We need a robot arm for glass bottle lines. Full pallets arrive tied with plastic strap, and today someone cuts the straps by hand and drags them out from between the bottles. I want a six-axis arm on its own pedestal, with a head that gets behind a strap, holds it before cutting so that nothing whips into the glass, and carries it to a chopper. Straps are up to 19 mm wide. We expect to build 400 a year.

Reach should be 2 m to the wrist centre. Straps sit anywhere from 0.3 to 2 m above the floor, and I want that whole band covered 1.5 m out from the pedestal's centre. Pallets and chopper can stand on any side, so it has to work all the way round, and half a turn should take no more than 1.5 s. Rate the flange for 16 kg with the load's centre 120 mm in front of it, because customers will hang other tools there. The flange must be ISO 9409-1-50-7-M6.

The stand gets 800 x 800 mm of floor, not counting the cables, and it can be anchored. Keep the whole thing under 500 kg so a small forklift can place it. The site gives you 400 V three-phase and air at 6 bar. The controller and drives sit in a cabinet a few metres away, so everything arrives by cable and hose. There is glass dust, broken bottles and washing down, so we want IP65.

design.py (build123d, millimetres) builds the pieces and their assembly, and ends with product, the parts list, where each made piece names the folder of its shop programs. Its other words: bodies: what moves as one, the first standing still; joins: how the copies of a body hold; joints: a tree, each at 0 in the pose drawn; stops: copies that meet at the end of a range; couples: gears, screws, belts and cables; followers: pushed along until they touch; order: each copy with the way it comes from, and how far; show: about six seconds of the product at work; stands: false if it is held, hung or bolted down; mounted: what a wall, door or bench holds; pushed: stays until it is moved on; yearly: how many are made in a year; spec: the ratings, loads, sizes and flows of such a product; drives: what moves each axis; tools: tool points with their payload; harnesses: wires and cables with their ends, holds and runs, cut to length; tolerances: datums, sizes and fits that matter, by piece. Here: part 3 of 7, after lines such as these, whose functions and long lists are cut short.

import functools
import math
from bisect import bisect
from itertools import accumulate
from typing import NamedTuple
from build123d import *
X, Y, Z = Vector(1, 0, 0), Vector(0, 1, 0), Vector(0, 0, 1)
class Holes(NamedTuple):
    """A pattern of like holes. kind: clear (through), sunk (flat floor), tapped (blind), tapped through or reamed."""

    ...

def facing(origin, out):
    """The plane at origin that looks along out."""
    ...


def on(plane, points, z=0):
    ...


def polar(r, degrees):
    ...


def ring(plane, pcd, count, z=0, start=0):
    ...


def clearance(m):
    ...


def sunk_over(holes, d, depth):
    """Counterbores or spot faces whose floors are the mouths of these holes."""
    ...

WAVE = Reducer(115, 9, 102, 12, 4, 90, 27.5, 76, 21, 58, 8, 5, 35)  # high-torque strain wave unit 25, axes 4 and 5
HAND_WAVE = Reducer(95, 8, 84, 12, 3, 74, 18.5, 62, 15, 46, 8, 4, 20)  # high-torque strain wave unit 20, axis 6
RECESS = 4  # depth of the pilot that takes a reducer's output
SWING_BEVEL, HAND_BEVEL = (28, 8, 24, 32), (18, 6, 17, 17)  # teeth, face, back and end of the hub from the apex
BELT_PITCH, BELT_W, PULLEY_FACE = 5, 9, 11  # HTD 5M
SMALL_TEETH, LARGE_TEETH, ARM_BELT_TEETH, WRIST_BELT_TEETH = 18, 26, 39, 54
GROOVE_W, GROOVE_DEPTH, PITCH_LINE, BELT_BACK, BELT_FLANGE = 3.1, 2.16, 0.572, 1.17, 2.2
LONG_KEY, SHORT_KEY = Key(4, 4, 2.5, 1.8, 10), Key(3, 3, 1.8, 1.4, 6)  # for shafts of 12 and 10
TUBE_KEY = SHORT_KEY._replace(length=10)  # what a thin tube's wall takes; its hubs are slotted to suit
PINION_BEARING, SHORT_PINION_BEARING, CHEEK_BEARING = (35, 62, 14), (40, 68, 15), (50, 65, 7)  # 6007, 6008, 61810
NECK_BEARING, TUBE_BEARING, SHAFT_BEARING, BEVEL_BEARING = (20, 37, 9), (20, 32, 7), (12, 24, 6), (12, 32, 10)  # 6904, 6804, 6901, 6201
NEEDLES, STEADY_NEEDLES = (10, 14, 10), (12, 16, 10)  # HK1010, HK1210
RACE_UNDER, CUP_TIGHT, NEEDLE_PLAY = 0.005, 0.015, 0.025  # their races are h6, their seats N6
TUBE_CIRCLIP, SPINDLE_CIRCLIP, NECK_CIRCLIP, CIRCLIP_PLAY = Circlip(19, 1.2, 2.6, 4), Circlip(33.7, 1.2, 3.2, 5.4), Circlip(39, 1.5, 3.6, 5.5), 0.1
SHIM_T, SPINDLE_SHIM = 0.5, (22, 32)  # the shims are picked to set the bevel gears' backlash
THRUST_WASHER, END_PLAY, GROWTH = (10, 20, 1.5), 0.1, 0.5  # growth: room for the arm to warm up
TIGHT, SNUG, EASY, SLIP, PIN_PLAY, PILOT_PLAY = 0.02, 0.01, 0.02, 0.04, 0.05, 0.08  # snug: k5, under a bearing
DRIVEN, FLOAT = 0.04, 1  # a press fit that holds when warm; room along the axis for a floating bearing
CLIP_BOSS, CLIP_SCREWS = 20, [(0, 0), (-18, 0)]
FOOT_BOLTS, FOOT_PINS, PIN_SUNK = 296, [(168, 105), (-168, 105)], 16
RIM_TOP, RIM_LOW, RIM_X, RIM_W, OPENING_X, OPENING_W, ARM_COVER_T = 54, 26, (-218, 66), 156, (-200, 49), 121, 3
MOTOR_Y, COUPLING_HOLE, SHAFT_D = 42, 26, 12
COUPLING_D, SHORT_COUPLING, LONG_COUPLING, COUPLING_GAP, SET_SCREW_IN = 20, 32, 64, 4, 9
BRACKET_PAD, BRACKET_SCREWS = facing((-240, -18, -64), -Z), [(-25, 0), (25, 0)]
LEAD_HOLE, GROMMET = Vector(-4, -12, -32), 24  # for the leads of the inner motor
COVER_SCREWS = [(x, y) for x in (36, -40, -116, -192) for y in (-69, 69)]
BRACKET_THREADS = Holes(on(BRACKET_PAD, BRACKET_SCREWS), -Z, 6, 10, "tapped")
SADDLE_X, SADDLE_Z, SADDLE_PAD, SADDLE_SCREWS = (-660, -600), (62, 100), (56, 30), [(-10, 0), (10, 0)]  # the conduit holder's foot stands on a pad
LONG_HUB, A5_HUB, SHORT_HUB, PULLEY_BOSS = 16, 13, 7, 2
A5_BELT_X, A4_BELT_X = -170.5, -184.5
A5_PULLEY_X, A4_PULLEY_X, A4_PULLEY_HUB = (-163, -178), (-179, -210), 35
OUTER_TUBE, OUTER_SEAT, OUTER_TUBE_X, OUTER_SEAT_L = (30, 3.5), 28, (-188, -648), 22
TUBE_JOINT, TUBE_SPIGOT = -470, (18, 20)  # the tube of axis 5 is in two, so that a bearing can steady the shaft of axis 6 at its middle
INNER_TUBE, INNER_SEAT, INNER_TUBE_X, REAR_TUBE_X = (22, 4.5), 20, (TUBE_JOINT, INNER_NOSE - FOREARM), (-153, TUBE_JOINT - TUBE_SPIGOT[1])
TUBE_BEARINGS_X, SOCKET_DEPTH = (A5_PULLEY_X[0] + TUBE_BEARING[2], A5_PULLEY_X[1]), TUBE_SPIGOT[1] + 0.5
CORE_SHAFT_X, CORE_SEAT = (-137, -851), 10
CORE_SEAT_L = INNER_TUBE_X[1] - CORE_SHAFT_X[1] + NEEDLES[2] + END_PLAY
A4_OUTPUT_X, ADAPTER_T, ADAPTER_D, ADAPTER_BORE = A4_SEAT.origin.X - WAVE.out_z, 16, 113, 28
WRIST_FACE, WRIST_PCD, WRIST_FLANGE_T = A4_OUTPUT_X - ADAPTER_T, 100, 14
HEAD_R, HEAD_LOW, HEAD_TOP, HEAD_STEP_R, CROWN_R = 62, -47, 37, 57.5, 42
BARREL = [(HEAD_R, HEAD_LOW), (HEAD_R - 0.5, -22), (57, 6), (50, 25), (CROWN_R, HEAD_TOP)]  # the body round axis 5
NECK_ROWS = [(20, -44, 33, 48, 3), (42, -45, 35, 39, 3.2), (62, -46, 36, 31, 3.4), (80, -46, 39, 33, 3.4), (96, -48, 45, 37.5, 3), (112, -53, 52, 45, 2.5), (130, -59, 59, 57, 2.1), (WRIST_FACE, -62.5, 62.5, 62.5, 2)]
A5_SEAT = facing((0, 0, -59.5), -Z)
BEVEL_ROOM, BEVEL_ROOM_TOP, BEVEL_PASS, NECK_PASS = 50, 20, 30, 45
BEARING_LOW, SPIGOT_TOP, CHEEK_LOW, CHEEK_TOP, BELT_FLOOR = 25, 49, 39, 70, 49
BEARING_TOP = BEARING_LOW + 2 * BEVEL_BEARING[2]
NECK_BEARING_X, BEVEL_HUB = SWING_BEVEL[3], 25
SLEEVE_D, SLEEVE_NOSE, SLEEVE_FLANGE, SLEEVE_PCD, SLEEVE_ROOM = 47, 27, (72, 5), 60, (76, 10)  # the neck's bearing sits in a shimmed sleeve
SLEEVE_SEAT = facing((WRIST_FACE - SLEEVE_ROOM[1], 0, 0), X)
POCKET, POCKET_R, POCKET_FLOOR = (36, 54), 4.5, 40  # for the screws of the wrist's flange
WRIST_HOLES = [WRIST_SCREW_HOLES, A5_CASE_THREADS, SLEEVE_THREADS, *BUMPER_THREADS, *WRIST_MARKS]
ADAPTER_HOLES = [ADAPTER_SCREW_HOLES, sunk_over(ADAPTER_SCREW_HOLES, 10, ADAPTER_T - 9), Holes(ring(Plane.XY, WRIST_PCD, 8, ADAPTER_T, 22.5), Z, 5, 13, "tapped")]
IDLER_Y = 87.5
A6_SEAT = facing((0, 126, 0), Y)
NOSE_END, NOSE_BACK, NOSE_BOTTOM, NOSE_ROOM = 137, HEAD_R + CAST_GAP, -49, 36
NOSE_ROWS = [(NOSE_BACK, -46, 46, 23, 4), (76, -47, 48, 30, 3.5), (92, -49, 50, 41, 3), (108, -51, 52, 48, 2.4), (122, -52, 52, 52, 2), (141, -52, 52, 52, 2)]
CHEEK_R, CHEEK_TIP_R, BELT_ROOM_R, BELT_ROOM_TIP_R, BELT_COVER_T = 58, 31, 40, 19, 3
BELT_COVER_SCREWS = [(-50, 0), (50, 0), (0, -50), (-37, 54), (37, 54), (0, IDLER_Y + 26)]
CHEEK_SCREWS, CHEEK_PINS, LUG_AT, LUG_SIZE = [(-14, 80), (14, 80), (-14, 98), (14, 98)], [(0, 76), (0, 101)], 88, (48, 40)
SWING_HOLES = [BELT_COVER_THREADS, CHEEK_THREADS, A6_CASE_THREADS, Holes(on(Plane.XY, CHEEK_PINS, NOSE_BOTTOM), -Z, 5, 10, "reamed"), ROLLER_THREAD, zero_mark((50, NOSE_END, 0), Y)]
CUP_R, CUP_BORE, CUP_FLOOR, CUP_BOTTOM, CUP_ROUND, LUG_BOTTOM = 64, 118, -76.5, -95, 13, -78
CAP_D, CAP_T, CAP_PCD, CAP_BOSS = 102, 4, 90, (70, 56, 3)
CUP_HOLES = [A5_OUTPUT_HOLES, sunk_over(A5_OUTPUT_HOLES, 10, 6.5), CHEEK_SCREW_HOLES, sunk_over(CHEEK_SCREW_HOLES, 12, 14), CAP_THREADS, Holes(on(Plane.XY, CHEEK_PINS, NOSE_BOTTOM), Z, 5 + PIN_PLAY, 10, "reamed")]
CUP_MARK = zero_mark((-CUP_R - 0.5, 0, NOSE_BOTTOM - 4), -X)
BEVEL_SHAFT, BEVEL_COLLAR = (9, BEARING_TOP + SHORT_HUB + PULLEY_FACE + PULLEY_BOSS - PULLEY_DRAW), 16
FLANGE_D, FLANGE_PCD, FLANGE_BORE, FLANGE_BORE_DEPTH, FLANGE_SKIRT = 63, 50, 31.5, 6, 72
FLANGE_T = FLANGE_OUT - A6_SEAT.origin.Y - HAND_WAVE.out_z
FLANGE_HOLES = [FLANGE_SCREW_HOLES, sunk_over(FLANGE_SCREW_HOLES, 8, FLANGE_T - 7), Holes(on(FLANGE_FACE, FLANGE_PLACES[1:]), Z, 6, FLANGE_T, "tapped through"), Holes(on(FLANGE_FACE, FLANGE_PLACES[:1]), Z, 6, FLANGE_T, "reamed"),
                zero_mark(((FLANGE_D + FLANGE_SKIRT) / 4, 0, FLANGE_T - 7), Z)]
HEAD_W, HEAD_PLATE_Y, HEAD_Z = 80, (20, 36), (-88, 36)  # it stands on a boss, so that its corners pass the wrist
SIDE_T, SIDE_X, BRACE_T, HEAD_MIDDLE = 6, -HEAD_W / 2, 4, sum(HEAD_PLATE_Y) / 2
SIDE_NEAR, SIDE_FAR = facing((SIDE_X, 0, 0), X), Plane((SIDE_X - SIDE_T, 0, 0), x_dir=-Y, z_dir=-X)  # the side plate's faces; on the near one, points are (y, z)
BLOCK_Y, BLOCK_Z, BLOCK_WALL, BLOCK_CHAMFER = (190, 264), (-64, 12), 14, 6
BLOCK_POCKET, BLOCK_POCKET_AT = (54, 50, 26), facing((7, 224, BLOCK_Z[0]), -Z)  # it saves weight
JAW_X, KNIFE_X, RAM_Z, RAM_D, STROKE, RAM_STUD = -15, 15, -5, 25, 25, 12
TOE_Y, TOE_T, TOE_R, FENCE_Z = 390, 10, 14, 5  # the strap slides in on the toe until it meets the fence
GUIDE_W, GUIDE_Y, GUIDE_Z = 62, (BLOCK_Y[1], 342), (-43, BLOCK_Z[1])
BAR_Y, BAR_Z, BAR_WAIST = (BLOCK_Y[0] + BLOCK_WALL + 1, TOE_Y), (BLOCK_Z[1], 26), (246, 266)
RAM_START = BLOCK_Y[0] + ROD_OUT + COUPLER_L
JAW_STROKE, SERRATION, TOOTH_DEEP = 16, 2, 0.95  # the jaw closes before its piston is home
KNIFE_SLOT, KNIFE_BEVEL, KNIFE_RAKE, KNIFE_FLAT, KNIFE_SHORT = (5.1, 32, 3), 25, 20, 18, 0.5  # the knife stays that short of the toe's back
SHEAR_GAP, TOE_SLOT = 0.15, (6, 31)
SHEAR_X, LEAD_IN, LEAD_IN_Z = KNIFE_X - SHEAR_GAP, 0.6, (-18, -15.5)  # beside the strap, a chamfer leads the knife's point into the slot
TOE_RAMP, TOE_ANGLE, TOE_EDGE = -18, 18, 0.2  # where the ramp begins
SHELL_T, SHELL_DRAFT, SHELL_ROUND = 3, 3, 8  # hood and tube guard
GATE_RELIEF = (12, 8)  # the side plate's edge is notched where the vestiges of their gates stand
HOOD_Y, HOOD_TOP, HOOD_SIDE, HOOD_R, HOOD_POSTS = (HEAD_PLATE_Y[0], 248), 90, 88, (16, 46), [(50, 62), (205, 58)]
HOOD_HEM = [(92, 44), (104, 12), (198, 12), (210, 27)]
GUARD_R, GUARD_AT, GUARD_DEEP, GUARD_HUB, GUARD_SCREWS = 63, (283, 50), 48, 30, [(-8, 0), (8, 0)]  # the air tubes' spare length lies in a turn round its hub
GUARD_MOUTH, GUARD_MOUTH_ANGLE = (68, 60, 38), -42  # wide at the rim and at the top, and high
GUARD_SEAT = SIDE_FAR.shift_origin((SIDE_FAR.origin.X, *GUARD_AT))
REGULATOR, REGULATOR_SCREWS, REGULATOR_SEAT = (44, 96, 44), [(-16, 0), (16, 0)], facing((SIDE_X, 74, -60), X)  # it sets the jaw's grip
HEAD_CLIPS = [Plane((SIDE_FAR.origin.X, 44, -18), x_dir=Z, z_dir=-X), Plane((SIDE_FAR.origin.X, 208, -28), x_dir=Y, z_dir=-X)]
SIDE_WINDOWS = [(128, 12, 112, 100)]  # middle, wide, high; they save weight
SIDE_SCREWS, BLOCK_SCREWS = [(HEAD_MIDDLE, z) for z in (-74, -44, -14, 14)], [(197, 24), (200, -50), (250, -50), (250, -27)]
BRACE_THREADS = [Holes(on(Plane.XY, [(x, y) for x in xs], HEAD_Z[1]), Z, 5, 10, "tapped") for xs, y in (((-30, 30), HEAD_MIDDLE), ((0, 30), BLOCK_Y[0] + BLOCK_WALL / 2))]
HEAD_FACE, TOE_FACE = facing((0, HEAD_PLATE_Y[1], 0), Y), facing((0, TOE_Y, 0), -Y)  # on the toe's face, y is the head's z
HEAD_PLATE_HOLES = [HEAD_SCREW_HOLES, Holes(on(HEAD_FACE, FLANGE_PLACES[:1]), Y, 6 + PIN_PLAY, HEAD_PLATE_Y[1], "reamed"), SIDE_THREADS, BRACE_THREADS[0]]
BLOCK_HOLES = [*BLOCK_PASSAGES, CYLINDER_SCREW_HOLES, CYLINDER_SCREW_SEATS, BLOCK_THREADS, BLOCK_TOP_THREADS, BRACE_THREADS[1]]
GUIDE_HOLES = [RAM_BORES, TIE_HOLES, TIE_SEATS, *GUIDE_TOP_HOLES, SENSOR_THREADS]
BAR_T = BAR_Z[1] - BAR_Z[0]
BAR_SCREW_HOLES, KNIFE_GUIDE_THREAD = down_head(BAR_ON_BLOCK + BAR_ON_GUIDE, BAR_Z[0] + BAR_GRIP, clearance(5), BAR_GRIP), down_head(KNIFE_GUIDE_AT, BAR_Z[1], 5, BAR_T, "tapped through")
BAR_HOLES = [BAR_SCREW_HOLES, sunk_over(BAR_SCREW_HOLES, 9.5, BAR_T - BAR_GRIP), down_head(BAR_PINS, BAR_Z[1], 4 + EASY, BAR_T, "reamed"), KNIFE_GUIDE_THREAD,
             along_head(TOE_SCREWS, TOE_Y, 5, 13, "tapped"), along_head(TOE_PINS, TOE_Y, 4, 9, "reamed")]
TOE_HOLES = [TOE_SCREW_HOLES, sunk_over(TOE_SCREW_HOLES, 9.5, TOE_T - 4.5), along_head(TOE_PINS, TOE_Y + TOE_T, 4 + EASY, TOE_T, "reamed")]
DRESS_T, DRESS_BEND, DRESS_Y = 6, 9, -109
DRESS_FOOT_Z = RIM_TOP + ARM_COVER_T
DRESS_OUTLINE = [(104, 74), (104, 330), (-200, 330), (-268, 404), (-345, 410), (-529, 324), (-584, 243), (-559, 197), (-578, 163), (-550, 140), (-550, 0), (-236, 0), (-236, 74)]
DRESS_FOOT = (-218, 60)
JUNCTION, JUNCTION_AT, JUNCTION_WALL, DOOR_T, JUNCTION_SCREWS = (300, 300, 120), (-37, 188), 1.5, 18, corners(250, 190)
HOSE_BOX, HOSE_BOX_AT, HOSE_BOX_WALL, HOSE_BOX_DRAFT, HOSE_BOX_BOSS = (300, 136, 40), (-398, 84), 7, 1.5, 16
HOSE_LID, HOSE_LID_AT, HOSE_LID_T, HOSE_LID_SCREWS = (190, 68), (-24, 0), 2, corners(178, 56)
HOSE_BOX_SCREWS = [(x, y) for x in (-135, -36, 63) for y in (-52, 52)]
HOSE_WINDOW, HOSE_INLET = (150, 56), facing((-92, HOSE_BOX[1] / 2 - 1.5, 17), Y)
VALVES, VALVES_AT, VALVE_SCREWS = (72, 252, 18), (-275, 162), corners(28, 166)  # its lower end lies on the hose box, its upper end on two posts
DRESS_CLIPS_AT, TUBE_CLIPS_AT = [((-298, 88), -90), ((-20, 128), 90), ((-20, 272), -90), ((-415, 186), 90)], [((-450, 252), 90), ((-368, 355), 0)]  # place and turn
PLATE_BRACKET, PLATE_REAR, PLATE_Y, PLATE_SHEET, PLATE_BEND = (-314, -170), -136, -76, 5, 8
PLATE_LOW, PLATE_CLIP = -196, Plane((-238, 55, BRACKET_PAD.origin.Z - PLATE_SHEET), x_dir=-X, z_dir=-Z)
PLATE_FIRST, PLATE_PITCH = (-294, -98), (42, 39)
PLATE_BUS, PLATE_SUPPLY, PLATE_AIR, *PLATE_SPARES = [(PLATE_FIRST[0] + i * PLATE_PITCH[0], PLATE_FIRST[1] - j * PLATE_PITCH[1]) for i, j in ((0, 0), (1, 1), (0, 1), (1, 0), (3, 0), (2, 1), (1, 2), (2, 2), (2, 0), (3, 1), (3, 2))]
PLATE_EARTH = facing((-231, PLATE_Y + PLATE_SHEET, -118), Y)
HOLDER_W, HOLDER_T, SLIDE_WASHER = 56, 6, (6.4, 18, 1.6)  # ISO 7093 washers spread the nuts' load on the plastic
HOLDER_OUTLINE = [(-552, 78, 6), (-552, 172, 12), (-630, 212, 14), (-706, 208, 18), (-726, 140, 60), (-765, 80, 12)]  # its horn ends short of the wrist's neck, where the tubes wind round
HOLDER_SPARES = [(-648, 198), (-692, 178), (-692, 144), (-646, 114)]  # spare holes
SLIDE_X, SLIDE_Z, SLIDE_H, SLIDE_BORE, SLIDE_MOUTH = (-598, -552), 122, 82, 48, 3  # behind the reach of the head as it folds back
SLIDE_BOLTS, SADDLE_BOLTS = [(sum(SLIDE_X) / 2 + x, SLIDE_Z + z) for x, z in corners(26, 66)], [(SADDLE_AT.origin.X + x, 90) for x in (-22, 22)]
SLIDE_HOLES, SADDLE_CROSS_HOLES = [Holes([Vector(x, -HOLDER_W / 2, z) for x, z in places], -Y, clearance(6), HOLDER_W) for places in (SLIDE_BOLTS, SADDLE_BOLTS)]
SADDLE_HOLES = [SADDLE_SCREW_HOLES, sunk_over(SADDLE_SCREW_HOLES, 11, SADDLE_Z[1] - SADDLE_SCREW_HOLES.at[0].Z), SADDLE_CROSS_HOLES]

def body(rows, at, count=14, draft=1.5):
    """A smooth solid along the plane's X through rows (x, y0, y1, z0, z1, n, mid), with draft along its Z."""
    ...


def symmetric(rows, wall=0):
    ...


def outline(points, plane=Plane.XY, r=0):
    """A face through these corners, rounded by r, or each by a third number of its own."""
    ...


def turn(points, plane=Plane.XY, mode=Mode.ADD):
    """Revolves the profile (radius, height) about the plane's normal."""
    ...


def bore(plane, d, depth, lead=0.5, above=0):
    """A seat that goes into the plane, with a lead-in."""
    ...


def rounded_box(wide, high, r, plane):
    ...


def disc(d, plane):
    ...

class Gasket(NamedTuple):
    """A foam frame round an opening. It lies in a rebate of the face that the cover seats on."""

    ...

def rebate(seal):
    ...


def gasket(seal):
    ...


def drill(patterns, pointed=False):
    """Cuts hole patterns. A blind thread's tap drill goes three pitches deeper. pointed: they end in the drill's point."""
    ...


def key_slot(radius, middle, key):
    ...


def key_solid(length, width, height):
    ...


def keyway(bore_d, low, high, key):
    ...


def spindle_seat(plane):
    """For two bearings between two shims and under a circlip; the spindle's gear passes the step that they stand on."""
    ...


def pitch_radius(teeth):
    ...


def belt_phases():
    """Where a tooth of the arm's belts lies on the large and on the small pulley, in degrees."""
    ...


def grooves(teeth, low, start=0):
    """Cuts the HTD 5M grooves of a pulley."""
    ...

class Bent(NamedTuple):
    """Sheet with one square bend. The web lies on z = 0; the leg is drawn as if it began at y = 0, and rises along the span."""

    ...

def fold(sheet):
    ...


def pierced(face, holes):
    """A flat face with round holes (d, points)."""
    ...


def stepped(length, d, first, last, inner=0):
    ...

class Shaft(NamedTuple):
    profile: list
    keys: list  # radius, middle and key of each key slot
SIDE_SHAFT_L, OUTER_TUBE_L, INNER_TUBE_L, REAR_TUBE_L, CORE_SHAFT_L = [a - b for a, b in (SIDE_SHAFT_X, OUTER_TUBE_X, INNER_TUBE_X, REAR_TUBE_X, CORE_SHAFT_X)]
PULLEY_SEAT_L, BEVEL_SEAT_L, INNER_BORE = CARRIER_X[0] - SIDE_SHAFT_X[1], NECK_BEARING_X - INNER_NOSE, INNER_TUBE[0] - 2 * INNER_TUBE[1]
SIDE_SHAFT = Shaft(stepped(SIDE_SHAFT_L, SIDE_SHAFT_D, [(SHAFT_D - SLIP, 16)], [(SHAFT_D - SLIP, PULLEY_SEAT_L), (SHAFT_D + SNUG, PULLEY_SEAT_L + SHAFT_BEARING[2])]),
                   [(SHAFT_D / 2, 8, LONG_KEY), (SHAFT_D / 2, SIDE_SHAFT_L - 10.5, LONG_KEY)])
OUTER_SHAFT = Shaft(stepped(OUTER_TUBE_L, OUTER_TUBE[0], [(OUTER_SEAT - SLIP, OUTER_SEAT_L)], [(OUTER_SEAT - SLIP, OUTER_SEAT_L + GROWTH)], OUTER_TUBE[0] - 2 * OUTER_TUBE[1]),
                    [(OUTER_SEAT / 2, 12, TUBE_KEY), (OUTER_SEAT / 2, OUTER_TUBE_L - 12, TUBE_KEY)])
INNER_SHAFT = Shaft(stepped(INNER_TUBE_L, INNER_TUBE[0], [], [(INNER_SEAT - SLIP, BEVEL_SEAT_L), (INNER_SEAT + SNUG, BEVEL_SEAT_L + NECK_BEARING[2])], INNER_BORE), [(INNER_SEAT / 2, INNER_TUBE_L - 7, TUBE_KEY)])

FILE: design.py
INNER_BORES = [(TUBE_SPIGOT[0], SOCKET_DEPTH), (STEADY_NEEDLES[1] - CUP_TIGHT, SOCKET_DEPTH + STEADY_NEEDLES[2])], [(NEEDLES[1] - CUP_TIGHT, NEEDLES[2])]  # at each end: diameter and depth
REAR_SHAFT = Shaft(stepped(REAR_TUBE_L, INNER_TUBE[0], [(INNER_SEAT + SNUG, REAR_TUBE_X[0] - A5_PULLEY_X[1] + TUBE_BEARING[2])], [(TUBE_SPIGOT[0] + DRIVEN, TUBE_SPIGOT[1])], INNER_BORE),
                   [(INNER_SEAT / 2, REAR_TUBE_X[0] - A5_BELT_X, TUBE_KEY)])
REAR_GROOVE = [REAR_TUBE_X[0] - TUBE_BEARINGS_X[0] - back for back in (TUBE_CIRCLIP.t + CIRCLIP_PLAY, 0)]
CORE_SHAFT = Shaft(stepped(CORE_SHAFT_L, SHAFT_D - RACE_UNDER, [], [(CORE_SEAT - SLIP, CORE_SEAT_L - NEEDLES[2] - END_PLAY - THRUST_WASHER[2]), (CORE_SEAT - RACE_UNDER, CORE_SEAT_L)]),
                   [(SHAFT_D / 2, 8, LONG_KEY), (CORE_SEAT / 2, CORE_SHAFT_L - 4.2, SHORT_KEY)])
GEAR_SEAT_R, JOURNAL_R, PULLEY_SEAT_R = (CORE_SEAT - SLIP) / 2, (SHAFT_D + SNUG) / 2, (SHAFT_D - SLIP) / 2
BEVEL_SPINDLE = Shaft([(0, BEVEL_SHAFT[0]), (GEAR_SEAT_R - 0.5, BEVEL_SHAFT[0]), (GEAR_SEAT_R, BEVEL_SHAFT[0] + 0.5), (GEAR_SEAT_R, HAND_BEVEL[2]), (BEVEL_COLLAR / 2, HAND_BEVEL[2]), (BEVEL_COLLAR / 2, BEARING_LOW),
                       (JOURNAL_R, BEARING_LOW), (JOURNAL_R, BEARING_TOP - 1), (PULLEY_SEAT_R, BEARING_TOP), (PULLEY_SEAT_R, BEVEL_SHAFT[1] - 0.5), (PULLEY_SEAT_R - 0.5, BEVEL_SHAFT[1]), (0, BEVEL_SHAFT[1])],
                      [(CORE_SEAT / 2, BEVEL_SHAFT[0] + 4.2, SHORT_KEY), (SHAFT_D / 2, BEVEL_SHAFT[1] - 9, LONG_KEY)])
SIDE_SHAFT_THREAD, SPINDLE_THREAD = [Holes([Vector(0, 0, end)], Z, 4, 12, "tapped") for end in (SIDE_SHAFT_L, BEVEL_SHAFT[1])]


def shaft(sizes, *holes):
    with BuildPart() as part:
        turn(sizes.profile)
        for key in sizes.keys:
            key_slot(*key)
        if holes:
            drill(holes)
    return part.part


def make_connecting_shaft():
    return shaft(SIDE_SHAFT, SIDE_SHAFT_THREAD)


def make_a4_tube():
    return shaft(OUTER_SHAFT)


def make_a5_tube():
    with BuildPart() as inner:
        add(shaft(INNER_SHAFT))
        for plane, bores in zip((facing((0, 0, 0), -Z), Plane.XY.offset(INNER_TUBE_L)), INNER_BORES):
            for (d, depth), (_, start) in zip(bores, [(0, 0), *bores]):
                bore(plane.offset(-start), d, depth - start, 0.3)
    return inner.part


def make_a5_rear_tube():
    with BuildPart() as rear:
        add(shaft(REAR_SHAFT))
        add(tube(TUBE_CIRCLIP.groove, INNER_TUBE[0], *REAR_GROOVE), mode=Mode.SUBTRACT)
    return rear.part


def make_a6_shaft():
    return shaft(CORE_SHAFT)


def make_bevel_spindle():
    return shaft(BEVEL_SPINDLE, SPINDLE_THREAD)


def bush_profile(bore_d, outside):
    """A hub's profile: its outside from end to end, and a bore with two lead-ins."""
    low, high, r = outside[0][1], outside[-1][1], bore_d / 2
    return [(r + 0.5, low), *outside, (r + 0.5, high), (r, high - 0.5), (r, low + 0.5)]


def coupling_profile(length):
    return bush_profile(SHAFT_D + EASY, [(COUPLING_D / 2 - 0.5, 0), (COUPLING_D / 2, 0.5), (COUPLING_D / 2, length - 0.5), (COUPLING_D / 2 - 0.5, length)])


LARGE_R = pitch_radius(LARGE_TEETH) - PITCH_LINE
A5_PULLEY_L, A4_PULLEY_L = A5_PULLEY_X[0] - A5_PULLEY_X[1], A4_PULLEY_X[0] - A4_PULLEY_X[1]


def large_rim(low, hub_r):
    """Its one flange is on the wrist's side, and that of the motor's pulley on the other, so that the belt slides on."""
    top = low + PULLEY_FACE
    return [(LARGE_R, low), (LARGE_R, top), (LARGE_R + BELT_FLANGE, top), (LARGE_R + BELT_FLANGE, top + 1), (hub_r, top + 1)]


A5_PULLEY_PROFILE = bush_profile(INNER_SEAT, [(11.8, 0), (11.8, PULLEY_BOSS), *large_rim(PULLEY_BOSS, 11.8), (11.8, A5_PULLEY_L)])
A4_PULLEY_PROFILE = [(TUBE_BEARING[1] / 2 + 0.3, 0), *large_rim(0, A4_PULLEY_HUB / 2), (A4_PULLEY_HUB / 2, A4_PULLEY_L), (OUTER_SEAT / 2 + 0.5, A4_PULLEY_L),
                     (OUTER_SEAT / 2, A4_PULLEY_L - 0.5), (OUTER_SEAT / 2, TUBE_BEARING[2] - 1), *[((TUBE_BEARING[1] + EASY) / 2, z) for z in (TUBE_BEARING[2] - 1, 0.3)]]
LARGE_PHASE, SMALL_PHASE = belt_phases()
SET_SCREW_THREAD = Holes([Vector(-COUPLING_D / 2, 0, SET_SCREW_IN)], -X, 4, COUPLING_D / 2 - 4, "tapped through")


def coupling(length):
    """Keyed and locked on its motor; it slides on to the driven shaft's key as the motor goes in."""
    with BuildPart() as sleeve:
        turn(coupling_profile(length))
        keyway(SHAFT_D, 0, length, LONG_KEY)
        drill([SET_SCREW_THREAD])
    return sleeve.part


def make_short_coupling():
    return coupling(SHORT_COUPLING)


def make_long_coupling():
    return coupling(LONG_COUPLING)


def make_a5_pulley():
    with BuildPart() as pulley:
        turn(A5_PULLEY_PROFILE)
        grooves(LARGE_TEETH, PULLEY_BOSS, LARGE_PHASE - 90)
        keyway(INNER_SEAT, 0, A5_PULLEY_L, TUBE_KEY)
    return pulley.part


def make_a4_pulley():
    with BuildPart() as pulley:
        turn(A4_PULLEY_PROFILE)
        grooves(LARGE_TEETH, 0, LARGE_PHASE + 90)
        keyway(OUTER_SEAT, 0, A4_PULLEY_L, TUBE_KEY)
    return pulley.part

# ---- Wrist ----
def adapter_profile():
    r, pilot, spigot, hole = ADAPTER_D / 2, WAVE.out_d / 2, SLEEVE_ROOM[0] / 2 - 0.01, ADAPTER_BORE / 2
    return [(hole, 0), (pilot, 0), (pilot, 0.5 - RECESS), (pilot + 0.5, -RECESS), (r - 0.5, -RECESS), (r, 0.5 - RECESS), (r, ADAPTER_T - 0.5), (r - 0.5, ADAPTER_T), (spigot, ADAPTER_T),
            (spigot, ADAPTER_T + 3.5), (spigot - 0.5, ADAPTER_T + 4), (SLEEVE_ROOM[0] / 2 - 3, ADAPTER_T + 4), (SLEEVE_ROOM[0] / 2 - 3, ADAPTER_T), (hole, ADAPTER_T)]


def make_wrist_adapter():
    with BuildPart() as adapter:
        turn(adapter_profile())
        drill(ADAPTER_HOLES)
    return adapter.part


@functools.cache
def wrist_skin():
    with BuildPart() as skin:
        with BuildSketch(Plane.XZ):
            with BuildLine():
                Spline(BARREL)
                Polyline(BARREL[-1], (0, HEAD_TOP), (0, A5_SEAT.origin.Z), (HEAD_STEP_R, A5_SEAT.origin.Z), (HEAD_STEP_R, HEAD_LOW), BARREL[0])
            make_face()
        revolve(axis=Axis.Z)
        add(body(symmetric(NECK_ROWS), Plane.XZ, 14))
    return skin.part


def screw_pocket(way):
    return rounded_box(*POCKET, POCKET_R, facing(X * (WRIST_FACE - WRIST_FLANGE_T - POCKET[0] / 2) + way * POCKET_FLOOR, way))


def make_wrist_body():
    spigot, flange = (CHEEK_BEARING[0] + TIGHT) / 2, facing((WRIST_FACE, 0, 0), X)
    with BuildPart() as wrist:
        add(wrist_skin())
        turn([(0, HEAD_TOP - 1), (spigot + 2, HEAD_TOP - 1), (spigot + 2, CHEEK_LOW), (spigot, CHEEK_LOW), (spigot, SPIGOT_TOP - 0.5), (spigot - 0.5, SPIGOT_TOP), (0, SPIGOT_TOP)])
        bore(A5_SEAT, WAVE.pilot, WAVE.depth + 0.5)
        bore(A5_SEAT, BEVEL_ROOM, BEVEL_ROOM_TOP - A5_SEAT.origin.Z, 0)
        spindle_seat(Plane.XY.offset(SPIGOT_TOP))
        bore(flange, *SLEEVE_ROOM)
        bore(SLEEVE_SEAT, SLEEVE_D, SLEEVE_SEAT.origin.X - SLEEVE_NOSE + FLOAT)
        bore(flange, NECK_PASS, WRIST_FACE - 10, 0)
        for way in (Y, -Y, Z, -Z):
            extrude(screw_pocket(way), HEAD_R, way, mode=Mode.SUBTRACT)
        drill(WRIST_HOLES)
    return wrist.part


SLEEVE_UNDER, SLEEVE_SCREWS = SLEEVE_SEAT.origin.X + SHIM_T, [polar(SLEEVE_PCD / 2, 45 + 90 * k) for k in range(4)]
SLEEVE_HOLES = Holes(on(Plane.XY, SLEEVE_SCREWS, SLEEVE_UNDER + SLEEVE_FLANGE[1]), Z, clearance(4), SLEEVE_FLANGE[1])
NECK_GROOVE = NECK_BEARING_X - NECK_CIRCLIP.t - CIRCLIP_PLAY, NECK_BEARING_X


def sleeve_profile():
    """Along z from the wrist's centre; it bears in the wrist at its two ends."""
    r, seat, top, shoulder = (SLEEVE_D - EASY) / 2, (NECK_BEARING[1] + EASY) / 2, SLEEVE_UNDER + SLEEVE_FLANGE[1], NECK_BEARING_X + NECK_BEARING[2]
    waist = [(r, SLEEVE_NOSE + 24), (r - 0.5, SLEEVE_NOSE + 27), (r - 0.5, SLEEVE_UNDER - 20), (r, SLEEVE_UNDER - 17)]
    return [(seat + 0.5, SLEEVE_NOSE), (r - 1, SLEEVE_NOSE), (r, SLEEVE_NOSE + 1), *waist, (r, SLEEVE_UNDER), (SLEEVE_FLANGE[0] / 2, SLEEVE_UNDER), (SLEEVE_FLANGE[0] / 2, top),
            (NECK_BEARING[1] / 2 - 2, top), (NECK_BEARING[1] / 2 - 2, shoulder), (seat, shoulder), (seat, SLEEVE_NOSE + 0.5)]


def make_neck_sleeve():
    """Holds the neck's bearing between a shoulder and a circlip, against the thrust of the bevel gears."""
    with BuildPart() as sleeve:
        turn(sleeve_profile())
        add(tube(0, NECK_CIRCLIP.groove, *NECK_GROOVE), mode=Mode.SUBTRACT)
        drill([SLEEVE_HOLES])
    return sleeve.part


def neck_shim_flat():
    return pierced(disc(SLEEVE_FLANGE[0], Plane.XY), [(SLEEVE_D + 1, [(0, 0)]), (clearance(4), SLEEVE_SCREWS)])


def make_neck_shim():
    with BuildPart() as shim:
        extrude(neck_shim_flat(), SHIM_T)
    return shim.part


def pear(r, tip_r, z):
    """The outline round axis 5 and the idler spindle."""
    lean = math.degrees(math.asin((r - tip_r) / IDLER_Y))
    (a, b), (c, d) = polar(r, lean), polar(tip_r, lean)
    edges = [Edge.make_three_point_arc((-a, b), (0, -r), (a, b)), Edge.make_line((a, b), (c, IDLER_Y + d)),
             Edge.make_three_point_arc((c, IDLER_Y + d), (0, IDLER_Y + tip_r), (-c, IDLER_Y + d)), Edge.make_line((-c, IDLER_Y + d), (-a, b))]
    return Pos(0, 0, z) * Face(Wire(edges))


BELT_SEAL = Gasket(pear(BELT_ROOM_R, BELT_ROOM_TIP_R, 0), 3.2, Plane.XY.offset(CHEEK_TOP))


@functools.cache
def swing_skin():
    """With the stock that its nose is faced from."""
    with BuildPart() as skin:
        extrude(pear(CHEEK_R, CHEEK_TIP_R, CHEEK_LOW), CHEEK_TOP - CHEEK_LOW)
        fillet(skin.edges().group_by(Axis.Z)[0], 6)
        add(body(symmetric(NOSE_ROWS), Plane.YZ, 8))
        extrude(rounded_box(*LUG_SIZE, 8, Plane((0, LUG_AT, NOSE_BOTTOM))), 20)
    return skin.part


def make_swing_housing():
    with BuildPart() as swing:
        add(swing_skin())
        split(bisect_by=facing((0, NOSE_END, 0), Y), keep=Keep.BOTTOM)
        extrude(rounded_box(90, 64, 0, Plane((0, LUG_AT - 10, NOSE_BOTTOM))), -10, mode=Mode.SUBTRACT)
        extrude(pear(BELT_ROOM_R, BELT_ROOM_TIP_R, BELT_FLOOR), CHEEK_TOP, mode=Mode.SUBTRACT)
        bore(facing((0, 0, CHEEK_LOW), -Z), CHEEK_BEARING[1] - DRIVEN, CHEEK_BEARING[2])
        bore(facing((0, 0, CHEEK_LOW), -Z), CHEEK_BEARING[1] - 5, CHEEK_TOP - CHEEK_LOW, 0)
        spindle_seat(Plane((0, IDLER_Y, BELT_FLOOR)))
        bore(facing((0, NOSE_END, 0), Y), HAND_WAVE.od + 1, NOSE_END - A6_SEAT.origin.Y, 0)
        bore(A6_SEAT, HAND_WAVE.pilot, HAND_WAVE.depth + 1)
        bore(A6_SEAT, NOSE_ROOM, A6_SEAT.origin.Y - IDLER_Y + 16, 0)
        rebate(BELT_SEAL)
        drill(SWING_HOLES)
    return swing.part


def make_belt_gasket():
    return gasket(BELT_SEAL)


def belt_cover_flat():
    return pierced(pear(CHEEK_R - 1, CHEEK_TIP_R - 0.5, 0), [(clearance(4), BELT_COVER_SCREWS)])


def make_belt_cover():
    with BuildPart() as cover:
        extrude(belt_cover_flat(), BELT_COVER_T)
    return cover.part


@functools.cache
def cup_skin():
    with BuildPart() as skin:
        lug = [(-56, 22, 0), (56, 22, 0), (LUG_SIZE[0] / 2 + 1, LUG_AT + LUG_SIZE[1] / 2, 12), (-LUG_SIZE[0] / 2 - 1, LUG_AT + LUG_SIZE[1] / 2, 12)]
        extrude(outline(lug, Plane.XY.offset(NOSE_BOTTOM)), NOSE_BOTTOM - LUG_BOTTOM, -Z, taper=2)
        fillet([edge for edge in skin.edges().group_by(Axis.Z)[0] if edge.center().Y > lug[0][1] + 5], 7)
        turn([(0, NOSE_BOTTOM), (CUP_R + 0.5, NOSE_BOTTOM), (CUP_R - 0.5, CUP_BOTTOM, CUP_ROUND), (0, CUP_BOTTOM)])
    return skin.part


def make_drive_cheek():
    """Takes the output of axis 5 to the swing housing."""
    with BuildPart() as cheek:
        add(cup_skin())
        bore(Plane.XY.offset(NOSE_BOTTOM), CUP_BORE, NOSE_BOTTOM - CUP_FLOOR)
        bore(Plane.XY.offset(CUP_FLOOR), WAVE.out_d, RECESS)
        drill(CUP_HOLES)
        drill([CUP_MARK], pointed=True)
    return cheek.part


def cap_profile():
    outer, inner, rise = CAP_BOSS
    return [(0, 0), (CAP_D / 2, 0), (CAP_D / 2, CAP_T - 1), (CAP_D / 2 - 1, CAP_T), (outer / 2 + rise, CAP_T), (outer / 2, CAP_T + rise), (inner / 2 + rise, CAP_T + rise), (inner / 2, CAP_T), (0, CAP_T)]


CAP_HOLES = [Holes(ring(Plane.XY, CAP_PCD, 8, CAP_T), Z, clearance(4), CAP_T)]


def make_cheek_cap():
    with BuildPart() as cap:
        turn(cap_profile())
        drill(CAP_HOLES)
    return cap.part


def flange_profile():
    r, pilot, skirt, centre = FLANGE_D / 2, HAND_WAVE.out_d / 2, FLANGE_SKIRT / 2, FLANGE_BORE / 2
    return [(10, 0), (pilot, 0), (pilot, -2.5), (pilot + 0.5, -3), (skirt, -3), (skirt, FLANGE_T - 7), (r, FLANGE_T - 7), (r, FLANGE_T - 0.5), (r - 0.5, FLANGE_T), (centre + 0.5, FLANGE_T),
            (centre, FLANGE_T - 0.5), (centre, FLANGE_T - FLANGE_BORE_DEPTH), (10, FLANGE_T - FLANGE_BORE_DEPTH)]


def make_tool_flange():
    with BuildPart() as flange:  # ISO 9409-1-50-7-M6
        turn(flange_profile())
        drill(FLANGE_HOLES)
    return flange.part


# ---- Strap head ----
def block_between(*spans):
    with Locations(tuple(sum(span) / 2 for span in spans)):
        Box(*[b - a for a, b in spans])


def make_head_plate():
    spigot, boss = FLANGE_BORE / 2 - 0.01, FLANGE_D / 2  # ISO 9409-1-50-7-M6
    with BuildPart() as plate:
        block_between((SIDE_X, -SIDE_X), HEAD_PLATE_Y, HEAD_Z)
        turn([(0, -HEAD_PLATE_Y[0]), (boss, -HEAD_PLATE_Y[0]), (boss, 0), (spigot, 0), (spigot, 4.5), (spigot - 0.5, 5), (0, 5)], facing((0, 0, 0), -Y))
        drill(HEAD_PLATE_HOLES)
    return plate.part


SIDE_PLATE = SIDE_NEAR.offset(-SIDE_T)


def side_threads(m, *points):
    return Holes([Vector(p.Y, p.Z, SIDE_T) for p in points], Z, m, SIDE_T, "tapped through")


SIDE_PLATE_HOLES = [Holes(on(Plane.XY, SIDE_SCREWS + BLOCK_SCREWS, SIDE_T), Z, clearance(6), SIDE_T), side_threads(4, *on(REGULATOR_SEAT, REGULATOR_SCREWS)),
                    side_threads(5, *on(SIDE_NEAR, HOOD_POSTS), *on(GUARD_SEAT, GUARD_SCREWS), *on(HEAD_CLIPS[0], CLIP_SCREWS), HEAD_CLIPS[1].origin)]


def side_plate_flat():
    """It reaches down behind the regulator, and a lobe at its front closes the tube guard."""
    rear, low = HEAD_PLATE_Y[0], REGULATOR_SEAT.origin.Z - REGULATOR[1] / 2
    face = outline([(rear, HEAD_Z[0], 6), (rear + 24, low, 6), (108, low, 8), (122, BLOCK_Z[0], 12), (BLOCK_Y[1], BLOCK_Z[0], 2 * BLOCK_CHAMFER), (BLOCK_Y[1], HOOD_TOP, 0), (rear, HOOD_TOP, HOOD_R[0])])
    windows = [rounded_box(wide, high, 12, Plane((y, z, 0))) for y, z, wide, high in SIDE_WINDOWS]
    notches = [rounded_box(*GATE_RELIEF, 2, Plane((y, z, 0))) for y, z in ((sum(HOOD_Y) / 2, HOOD_TOP), (GUARD_AT[0], GUARD_AT[1] + GUARD_R))]
    return (face + disc(2 * GUARD_R, Plane((*GUARD_AT, 0))) - windows - notches).faces()[0]


def make_side_plate():
    with BuildPart() as plate:
        extrude(side_plate_flat(), SIDE_T)
        drill(SIDE_PLATE_HOLES)
    return plate.part


def head_brace_flat():
    long = BLOCK_Y[0] + BLOCK_WALL - HEAD_PLATE_Y[0]
    middle = Plane((0, HEAD_PLATE_Y[0] + long / 2, 0))
    return pierced(rounded_box(HEAD_W, long, 3, middle) - rounded_box(HEAD_W - 36, long - 56, 16, middle), [(clearance(5), [(p.X, p.Y) for holes in BRACE_THREADS for p in holes.at])])


def make_head_brace():
    with BuildPart() as brace:  # takes the push on the toe off the side plate
        extrude(head_brace_flat(), BRACE_T)
    return brace.part


def block_pocket():
    return rounded_box(*BLOCK_POCKET[:2], 9, BLOCK_POCKET_AT.offset(-BLOCK_POCKET[2]))


def make_cylinder_block():
    with BuildPart() as block:
        block_between((SIDE_X, -SIDE_X), BLOCK_Y, BLOCK_Z)
        block_between((SIDE_X, -SIDE_X), (BLOCK_Y[0], BLOCK_Y[0] + BLOCK_WALL), (BLOCK_Z[0], HEAD_Z[1]))
        chamfer(block.edges().group_by(Axis.Z)[0].sort_by(Axis.Y)[-1], BLOCK_CHAMFER)
        extrude(block_pocket(), BLOCK_POCKET[2], -Z, mode=Mode.SUBTRACT)
        drill(BLOCK_HOLES)
    return block.part


FENCE_END = TOE_Y - 0.5


def make_guide_block():
    """Jaw and knife run in it side by side. Its tongue is the fence that lays the strap under both."""
    with BuildPart() as block:
        block_between((-GUIDE_W / 2, GUIDE_W / 2), GUIDE_Y, GUIDE_Z)
        block_between((-GUIDE_W / 2, GUIDE_W / 2), (GUIDE_Y[0], FENCE_END), (FENCE_Z, GUIDE_Z[1]))
        drill(GUIDE_HOLES)
    return block.part


def nose_bar_outline():
    half = [(HEAD_W / 2, BAR_Y[0], 3), (HEAD_W / 2, BAR_WAIST[0], 12), (GUIDE_W / 2, BAR_WAIST[1], 12), (GUIDE_W / 2, BAR_Y[1], 0)]
    return outline(half + [(-x, y, r) for x, y, r in half[::-1]], Plane.XY.offset(BAR_Z[0]))


def make_nose_bar():
    """It carries the toe, and dowels keep the toe's slot in line with the knife."""
    with BuildPart() as bar:
        extrude(nose_bar_outline(), BAR_T)
        drill(BAR_HOLES)
    return bar.part


JAW_L, KNIFE_L = TOE_Y - JAW_STROKE - RAM_START, TOE_Y + TOE_T - KNIFE_SHORT - STROKE - RAM_START
RAM_R = (RAM_D - SLIP) / 2
RAM_TOMMY = Holes([Vector(RAM_R, 0, 10)], X, 6, 2 * RAM_R)  # for a bar, to tighten the stud


def ram_profile(tip):
    """A stud for the coupler on the cylinder's rod, its relief, and the shank."""
    return [(0, -RAM_STUD), (3.2, -RAM_STUD), (4, 0.8 - RAM_STUD), (4, -2.5), (3.1, -2.5), (3.1, 0), (RAM_R - 0.5, 0), (RAM_R, 0.5), *tip, (0, tip[-1][1])]


JAW_GROOVES = [SERRATION * k + 0.5 for k in range(1, 6)]
JAW_PROFILE, KNIFE_PROFILE = ram_profile([(RAM_R, JAW_L - TOOTH_DEEP), (RAM_R - TOOTH_DEEP, JAW_L)]), ram_profile([(RAM_R, KNIFE_L)])
KNIFE_EDGE = Plane((0, 0, KNIFE_L - RAM_R * math.tan(math.radians(KNIFE_RAKE))), x_dir=Y, z_dir=(math.cos(math.radians(KNIFE_RAKE)), 0, -math.sin(math.radians(KNIFE_RAKE))))
KNIFE_SLOT_AT = Plane((RAM_R - KNIFE_SLOT[2], 0, KNIFE_GUIDE_THREAD.at[0].Y - RAM_START - STROKE / 2), x_dir=Z, z_dir=X)


def make_clamp_jaw():
    with BuildPart() as jaw:
        turn(JAW_PROFILE)
        for r in JAW_GROOVES:  # sharp, round teeth bite however the rod has turned
            turn([(r - TOOTH_DEEP, JAW_L), (r, JAW_L - TOOTH_DEEP), (r + TOOTH_DEEP, JAW_L)], mode=Mode.SUBTRACT)
        drill([RAM_TOMMY])
    return jaw.part


def make_strap_knife():
    run = RAM_D / math.tan(math.radians(KNIFE_BEVEL))
    with BuildPart() as knife:
        turn(KNIFE_PROFILE)
        extrude(outline([(-RAM_D, -RAM_D), (RAM_D, -RAM_D), (RAM_D, 0), (-RAM_D, 0)], Plane.XY.offset(KNIFE_L - KNIFE_FLAT)), KNIFE_FLAT, mode=Mode.SUBTRACT)
        extrude(outline([(0, 0), (0, RAM_R), (RAM_D, RAM_R), (RAM_D, -run)], KNIFE_EDGE), RAM_D, both=True, mode=Mode.SUBTRACT)
        with Locations(KNIFE_SLOT_AT):
            add(key_solid(KNIFE_SLOT[1], KNIFE_SLOT[0], RAM_R), mode=Mode.SUBTRACT)
        drill([RAM_TOMMY])
    return knife.part


TOE_TIP = TOE_RAMP - (TOE_T - TOE_EDGE) / math.tan(math.radians(TOE_ANGLE))
TOE_GROOVES, TOE_GROOVE_Z = [JAW_X + SERRATION * k for k in range(-5, 6)], (RAM_Z - RAM_D / 2 + 2, FENCE_Z)


def toe_outline(y):
    half = GUIDE_W / 2
    return outline([(-half, TOE_TIP, TOE_R), (half, TOE_TIP, TOE_R), (half, BAR_Z[1], 2), (-half, BAR_Z[1], 2)], TOE_FACE.offset(TOE_Y - y))


def toe_slot(y):
    """The knife shears against its edge on the jaw's side."""
    return rounded_box(*TOE_SLOT, 2.5, facing((SHEAR_X + TOE_SLOT[0] / 2, y, RAM_Z), -Y))


def make_strap_foot():
    """Its thin edge slips between strap and load, and its ramp lifts the strap; it is the jaw's anvil and the knife's fixed blade."""
    ramp = [(TOE_Y, TOE_RAMP), (TOE_Y, TOE_TIP - 1), (TOE_Y + (TOE_RAMP - TOE_TIP + 1) * math.tan(math.radians(TOE_ANGLE)), TOE_TIP - 1)]
    with BuildPart() as foot:
        extrude(toe_outline(TOE_Y), TOE_T, Y)
        extrude(outline(ramp, Plane.YZ), GUIDE_W, both=True, mode=Mode.SUBTRACT)
        extrude(toe_slot(TOE_Y), TOE_T, Y, mode=Mode.SUBTRACT)
        with BuildSketch(TOE_FACE):
            with Locations([(x, sum(TOE_GROOVE_Z) / 2) for x in TOE_GROOVES]):
                SlotCenterToCenter(TOE_GROOVE_Z[1] - TOE_GROOVE_Z[0], 2 * TOOTH_DEEP, 90)
        extrude(amount=0.05 - TOOTH_DEEP, taper=45, mode=Mode.SUBTRACT)
        with BuildSketch(TOE_FACE):
            with Locations((SHEAR_X + LEAD_IN, sum(LEAD_IN_Z) / 2)):
                SlotCenterToCenter(LEAD_IN_Z[1] - LEAD_IN_Z[0], 4 * LEAD_IN, 90)
        extrude(amount=-1.5 * LEAD_IN, taper=45, mode=Mode.SUBTRACT)
        drill(TOE_HOLES)
    return foot.part


HOOD_SCREW_HOLES = Holes(on(Plane.XY, HOOD_POSTS, HOOD_SIDE), Z, clearance(5), SHELL_T)


def hood_form(inset):
    """The hood's outside, or with an inset its hollow, before the hem is cut."""
    (rear, front), top, low = HOOD_Y, HOOD_TOP - inset, -HOOD_TOP / 2
    with BuildPart() as form:
        extrude(outline([(rear + inset, low, 16), (front - inset, low, 16), (front - inset, top, HOOD_R[1] - inset), (rear + inset, top, HOOD_R[0] - inset)]), HOOD_SIDE - inset, taper=SHELL_DRAFT)
        fillet(form.edges().group_by(Axis.Z)[-1], SHELL_ROUND - inset)
    return form.part


def hood_skin():
    rear, front = HOOD_Y[0] - 10, HOOD_Y[1] + 10
    with BuildPart() as skin:
        add(hood_form(0))
        extrude(outline([(rear, HOOD_HEM[0][1]), *HOOD_HEM, (front, HOOD_HEM[-1][1]), (front, HOOD_TOP + 20), (rear, HOOD_TOP + 20)], r=8), HOOD_SIDE + 1, taper=SHELL_DRAFT, mode=Mode.INTERSECT)
    return skin.part


def make_head_hood():
    with BuildPart() as hood:
        add(hood_skin())
        add(hood_form(SHELL_T), mode=Mode.SUBTRACT)
        drill([HOOD_SCREW_HOLES])
    return hood.part


GUARD_SCREW_HOLES = Holes(on(Plane.XY, GUARD_SCREWS, SHELL_T), Z, clearance(5), SHELL_T)


def guard_wall(r, z, way):
    """A point of the guard's rim (way -1) or hub (way 1), which lean by the draft."""
    return r + way * z * math.tan(math.radians(SHELL_DRAFT)), z


def guard_skin():
    with BuildPart() as skin:
        turn([(0, 0), (GUARD_R, 0), (*guard_wall(GUARD_R, GUARD_DEEP, -1), SHELL_ROUND), (*guard_wall(GUARD_HUB / 2, GUARD_DEEP, 1), SHELL_T + 2), (*guard_wall(GUARD_HUB / 2, SHELL_T, 1), 1.5), (0, SHELL_T)])
    return skin.part


def make_tube_guard():
    rim, hub, deep = GUARD_R - SHELL_T, GUARD_HUB / 2 + SHELL_T, GUARD_DEEP - SHELL_T
    wide, narrow, high = GUARD_MOUTH
    mouth = Plane((*polar(GUARD_R / 2, GUARD_MOUTH_ANGLE), 0), x_dir=(*polar(1, GUARD_MOUTH_ANGLE + 90), 0), z_dir=(*polar(1, GUARD_MOUTH_ANGLE), 0))
    with BuildPart() as guard:
        add(guard_skin())
        turn([(hub, 0), (rim, 0), (*guard_wall(rim, deep, -1), SHELL_ROUND - SHELL_T), (*guard_wall(hub, deep, 1), 2)], mode=Mode.SUBTRACT)
        extrude(outline([(-wide / 2, 0), (wide / 2, 0), (narrow / 2, high, 6), (-narrow / 2, high, 6)], mouth), GUARD_R, mode=Mode.SUBTRACT)
        drill([GUARD_SCREW_HOLES])
    return guard.part


# ---- Conduit holder ----
def holder_cheek_flat():
    return pierced(outline(HOLDER_OUTLINE), [(clearance(6), SLIDE_BOLTS + SADDLE_BOLTS), (9, HOLDER_SPARES)])


def make_holder_cheek():
    with BuildPart() as cheek:  # it keeps the tubes' slack off the hose box and the wrist's neck
        extrude(holder_cheek_flat(), HOLDER_T)
    return cheek.part


SLIDE_ENDS = [facing((x, 0, SLIDE_Z), out) for x, out in zip(SLIDE_X, (-X, X))]


def make_slide_block():
    with BuildPart() as block:
        block_between(SLIDE_X, (-HOLDER_W / 2, HOLDER_W / 2), (SLIDE_Z - SLIDE_H / 2, SLIDE_Z + SLIDE_H / 2))
        for mouth in SLIDE_ENDS:
            bore(mouth, SLIDE_BORE, SLIDE_X[1] - SLIDE_X[0], SLIDE_MOUTH)
        drill([SLIDE_HOLES])
    return block.part


def make_holder_foot():
    with BuildPart() as foot:
        block_between(SADDLE_X, (-HOLDER_W / 2, HOLDER_W / 2), SADDLE_Z)
        drill(SADDLE_HOLES)
    return foot.part


# ---- Dress ----
DRESS = Plane((0, DRESS_Y, DRESS_FOOT_Z + DRESS_T + DRESS_BEND), x_dir=-X, z_dir=Y)


def on_dress(at):
    """The carrier plate's near face, at (x, z) of the arm."""
    return facing((at[0], DRESS_Y, at[1]), -Y)


def dress_flat(points):
    return [(-x, z - DRESS.origin.Z) for x, z in points]


def dress_threads(at, points, m):
    return Holes(on(Plane.XY, dress_flat([(at[0] + x, at[1] + z) for x, z in points])), -Z, m, DRESS_T, "tapped through")


def clamp_screws(at, turn_by):
    return [(at[0] + x, at[1] - z) for x, z in (polar(r, turn_by) for r, _ in CLIP_SCREWS)]


DRESS_HOLES = [dress_threads(JUNCTION_AT, JUNCTION_SCREWS, 6), dress_threads(VALVES_AT, VALVE_SCREWS[:2], 5), dress_threads(HOSE_BOX_AT, HOSE_BOX_SCREWS, 5),
               dress_threads((0, 0), [at for clamp in DRESS_CLIPS_AT for at in clamp_screws(*clamp)] + [at for at, _ in TUBE_CLIPS_AT], 5)]


def carrier_plate_sheet():
    root, reach = DRESS.origin.Z, RIM_W / 2 - DRESS_Y - DRESS_T - DRESS_BEND
    tab = [(DRESS_FOOT[0], DRESS_OUTLINE[0][1], 0), (DRESS_FOOT[0], root, 0), (DRESS_FOOT[1], root, 0), (DRESS_FOOT[1], DRESS_OUTLINE[0][1], 0)]
    web = outline([(-x, z - root, r) for x, z, r in [(*p, 8) for p in DRESS_OUTLINE] + tab])
    foot = outline([(-DRESS_FOOT[0], 0, 0), (-DRESS_FOOT[0], -reach, 14), (-DRESS_FOOT[1], -reach, 14), (-DRESS_FOOT[1], 0, 0)])
    foot = pierced(foot, [(clearance(6), [(-x, DRESS_Y + DRESS_T + DRESS_BEND - y) for x, y in COVER_SCREWS])])
    window = rounded_box(*HOSE_WINDOW, 20, Plane((*dress_flat([HOSE_BOX_AT])[0], 0)))
    return Bent(web.cut(window).faces()[0], foot, (-DRESS_FOOT[1], -DRESS_FOOT[0]), DRESS_T, DRESS_BEND)


def make_carrier_plate():
    with BuildPart() as plate:
        fold(carrier_plate_sheet())
        drill(DRESS_HOLES)
    return plate.part


HOSE_FACE, HOSE_LID_SEAT = Plane.XY.offset(HOSE_BOX[2]), Plane((*HOSE_LID_AT, HOSE_BOX[2] - HOSE_LID_T))
HOSE_BOX_SCREW_HOLES, HOSE_INLET_HOLE = Holes(on(HOSE_FACE, HOSE_BOX_SCREWS), Z, clearance(5), HOSE_BOX[2]), Holes([HOSE_INLET.origin], Y, GROMMET, HOSE_BOX_WALL + 1)
HOSE_LID_THREADS = Holes(on(HOSE_LID_SEAT, HOSE_LID_SCREWS), Z, 3, HOSE_BOX_WALL - HOSE_LID_T, "tapped through")
HOSE_VALVE_THREADS = Holes(on(HOSE_FACE, [(VALVES_AT[0] - HOSE_BOX_AT[0] + x, VALVES_AT[1] - HOSE_BOX_AT[1] + y) for x, y in VALVE_SCREWS[2:]]), Z, 5, HOSE_BOX_WALL, "tapped through")
HOSE_INLET_HOLES = [HOSE_INLET_HOLE, sunk_over(HOSE_INLET_HOLE, GROMMET + 6, 2)]


def hose_box_window():
    return rounded_box(HOSE_LID[0] - 24, HOSE_LID[1] - 10, 10, HOSE_LID_SEAT.offset(HOSE_LID_T - HOSE_BOX_WALL))


def hose_box_skin():
    with BuildPart() as skin:
        extrude(rounded_box(*HOSE_BOX[:2], 8, Plane.XY), HOSE_BOX[2], taper=HOSE_BOX_DRAFT)
    return skin.part


def hose_box_room():
    """Bosses for the screws stand in from its long walls; the first two fill its front corners."""
    (x, y), half = [v / 2 - HOSE_BOX_WALL for v in HOSE_BOX[:2]], HOSE_BOX_BOSS / 2
    (first, tip), *others = [(at, abs(side) - half) for at, side in HOSE_BOX_SCREWS[::2]]
    wall = [(-x, tip, 4), (first + half, tip, 6), (first + half, y, 4), *[p for at, _ in others for p in ((at - half, y, 4), (at - half, tip, 6), (at + half, tip, 6), (at + half, y, 4))], (x, y, 4)]
    with BuildPart() as room:
        extrude(outline([(u, -v, r) for u, v, r in wall] + wall[::-1]), HOSE_BOX[2] - HOSE_BOX_WALL, taper=HOSE_BOX_DRAFT)
        fillet(room.edges().group_by(Axis.Z)[-1], 2.5)
    return room.part


def make_hose_box():
    with BuildPart() as box:
        add(hose_box_skin())
        add(hose_box_room(), mode=Mode.SUBTRACT)
        extrude(hose_box_window(), HOSE_BOX_WALL, mode=Mode.SUBTRACT)
        extrude(rounded_box(*HOSE_LID, 4, HOSE_LID_SEAT), HOSE_LID_T, mode=Mode.SUBTRACT)
        drill([HOSE_BOX_SCREW_HOLES, HOSE_LID_THREADS, HOSE_VALVE_THREADS, *HOSE_INLET_HOLES])
    return box.part


def hose_lid_flat():
    return pierced(rounded_box(HOSE_LID[0] - 0.8, HOSE_LID[1] - 0.8, 4, Plane.XY), [(clearance(3), HOSE_LID_SCREWS)])


def make_hose_lid():
    with BuildPart() as lid:
        extrude(hose_lid_flat(), HOSE_LID_T)
    return lid.part

PLATE = Plane((0, PLATE_Y, BRACKET_PAD.origin.Z - PLATE_SHEET - PLATE_BEND), x_dir=X, z_dir=Y)
PLATE_HOLES = [Holes(on(Plane.XY, [(x, PLATE.origin.Z - z) for x, z in [PLATE_BUS, PLATE_SUPPLY, PLATE_AIR, *PLATE_SPARES]]), -Z, 20, PLATE_SHEET, "tapped through", 1.5),
               Holes([PLATE.to_local_coords(at) for at in on(PLATE_CLIP, CLIP_SCREWS)], Y, 5, PLATE_SHEET, "tapped through"),
               Holes([PLATE.to_local_coords(PLATE_EARTH.origin)], Z, 4, PLATE_SHEET, "tapped through")]


def connector_plate_sheet():
    (a, b), deep, root = PLATE_BRACKET, PLATE.origin.Z - PLATE_LOW, PLATE_Y + PLATE_SHEET + PLATE_BEND
    reach, clip = PLATE_CLIP.origin.Y + 12 - root, PLATE_CLIP.origin.X
    foot = outline([(a, 0, 0), (clip - 40, -reach, 6), (clip + 28, -reach, 6), (clip + 30, -reach / 1.6, 20), (b, 0, 0)])
    foot = pierced(foot, [(clearance(6), [(p.X, root - p.Y) for p in BRACKET_THREADS.at])])
    return Bent(outline([(a, 0, 0), (b, 0, 0), (b, 3, 0), (PLATE_REAR, 3, 6), (PLATE_REAR, deep, 10), (a + PLATE_PITCH[0], deep, 10), (a, deep - PLATE_PITCH[1], 10)]), foot, PLATE_BRACKET, PLATE_SHEET, PLATE_BEND)


def make_connector_plate():
    with BuildPart() as plate:
        fold(connector_plate_sheet())
        drill(PLATE_HOLES)
    return plate.part


# ---- Bought: fasteners ----
CAP_HEAD = {3: (5.5, 2.5), 4: (7, 3), 5: (8.5, 4), 6: (10, 5), 8: (13, 6), 10: (16, 8), 12: (18, 10), 16: (24, 14), 20: (30, 17)}  # ISO 4762: across, key
BUTTON_HEAD = {3: (5.7, 2), 4: (7.6, 2.5), 5: (9.5, 3), 6: (10.5, 4)}  # ISO 7380
LUG_T, STANDOFF_STUD = 1, 6  # a cable lug lies under each earth bolt


def hexagon(flats, low, high, mode=Mode.ADD):
    extrude(outline([polar(flats / math.sqrt(3), 60 * k + 30) for k in range(6)], Plane.XY.offset(low)), high - low, mode=mode)


def tube(inner, outer, low, high):
    with BuildPart() as part:
        turn([(inner / 2, low), (outer / 2, low), (outer / 2, high), (inner / 2, high)])
    return part.part


@functools.cache
def make_screw(standard, m, length):
    shank = [(0, -length), (m / 2 - 0.4, -length), (m / 2, 0.4 - length), (m / 2, 0)]
    with BuildPart() as screw:
        if standard == "ISO4762":
            (d, key), high = CAP_HEAD[m], m
            turn([*shank, (d / 2, 0), (d / 2, 0.9 * high), (d / 2 - 0.09 * m, high), (0, high)])
        elif standard == "ISO7380":
            (d, key), high = BUTTON_HEAD[m], 0.55 * m
            turn([*shank, (d / 2, 0), (d / 2, 0.15 * high), (0.4 * d, 0.6 * high), (0.22 * d + 0.2, high), (0, high)])
        else:
            key, high = m / 2, 0
            turn([*shank, (0, 0)])
        hexagon(key, high - 0.4 * m, high, Mode.SUBTRACT)
    return screw.part


def make_dowel(d, length):
    with BuildPart() as pin:
        turn([(0, 0), (0.4 * d, 0), (d / 2, 0.1 * d), (d / 2, length - 0.1 * d), (0.4 * d, length), (0, length)])
    return pin.part


def make_foot_diamond_pin():
    """Relieved toward the round pin, so that it only clocks the base."""
    with BuildPart() as pin:
        add(make_dowel(12, 40))
        add(tube(0, 12 + TIGHT, 1.2, PIN_SUNK))
        for side in (1, -1):
            extrude(outline([(2 * side, 5.7), (4.2 * side, 0), (2 * side, -5.7), (8 * side, -7), (8 * side, 7)], Plane.XY.offset(PIN_SUNK)), 30, dir=Z, mode=Mode.SUBTRACT)
    return pin.part


def make_washer(sizes):
    return tube(*sizes[:2], 0, sizes[2])


def make_pull_dowel(d, length):
    with BuildPart() as pin:  # ISO 8735, m6
        add(make_dowel(d + SNUG, length))
        drill([Holes([Vector(0, 0, length)], Z, 4, 6, "tapped")])
    return pin.part


def make_circlip(sizes, inside):
    """It thins toward its lugs, which have holes for the pliers."""
    r, way, gap = sizes.groove / 2, -1 if inside else 1, sizes.groove / 5
    eye = r + way * sizes.lug / 2
    with BuildPart() as clip:
        with BuildSketch():
            for radius, y, mode in zip(*zip(*sorted([(r, 0), (r + way * 0.8 * sizes.width, way * 0.2 * sizes.width)], reverse=True)), (Mode.ADD, Mode.SUBTRACT)):
                with Locations((0, y)):
                    Circle(radius, mode=mode)
            with BuildSketch():
                Circle(max(r, r + way * sizes.lug))
                Circle(min(r, r + way * sizes.lug), mode=Mode.SUBTRACT)
                Rectangle(gap + 2 * sizes.lug, 2 * r, align=(Align.CENTER, Align.MAX), mode=Mode.INTERSECT)
            Rectangle(gap, 2 * r, align=(Align.CENTER, Align.MAX), mode=Mode.SUBTRACT)
            with Locations([(x, -math.sqrt(eye ** 2 - x ** 2)) for x in ((gap + sizes.lug) / 2, -(gap + sizes.lug) / 2)]):
                Circle(sizes.lug / 4.5, mode=Mode.SUBTRACT)
        extrude(amount=sizes.t)
    return clip.part
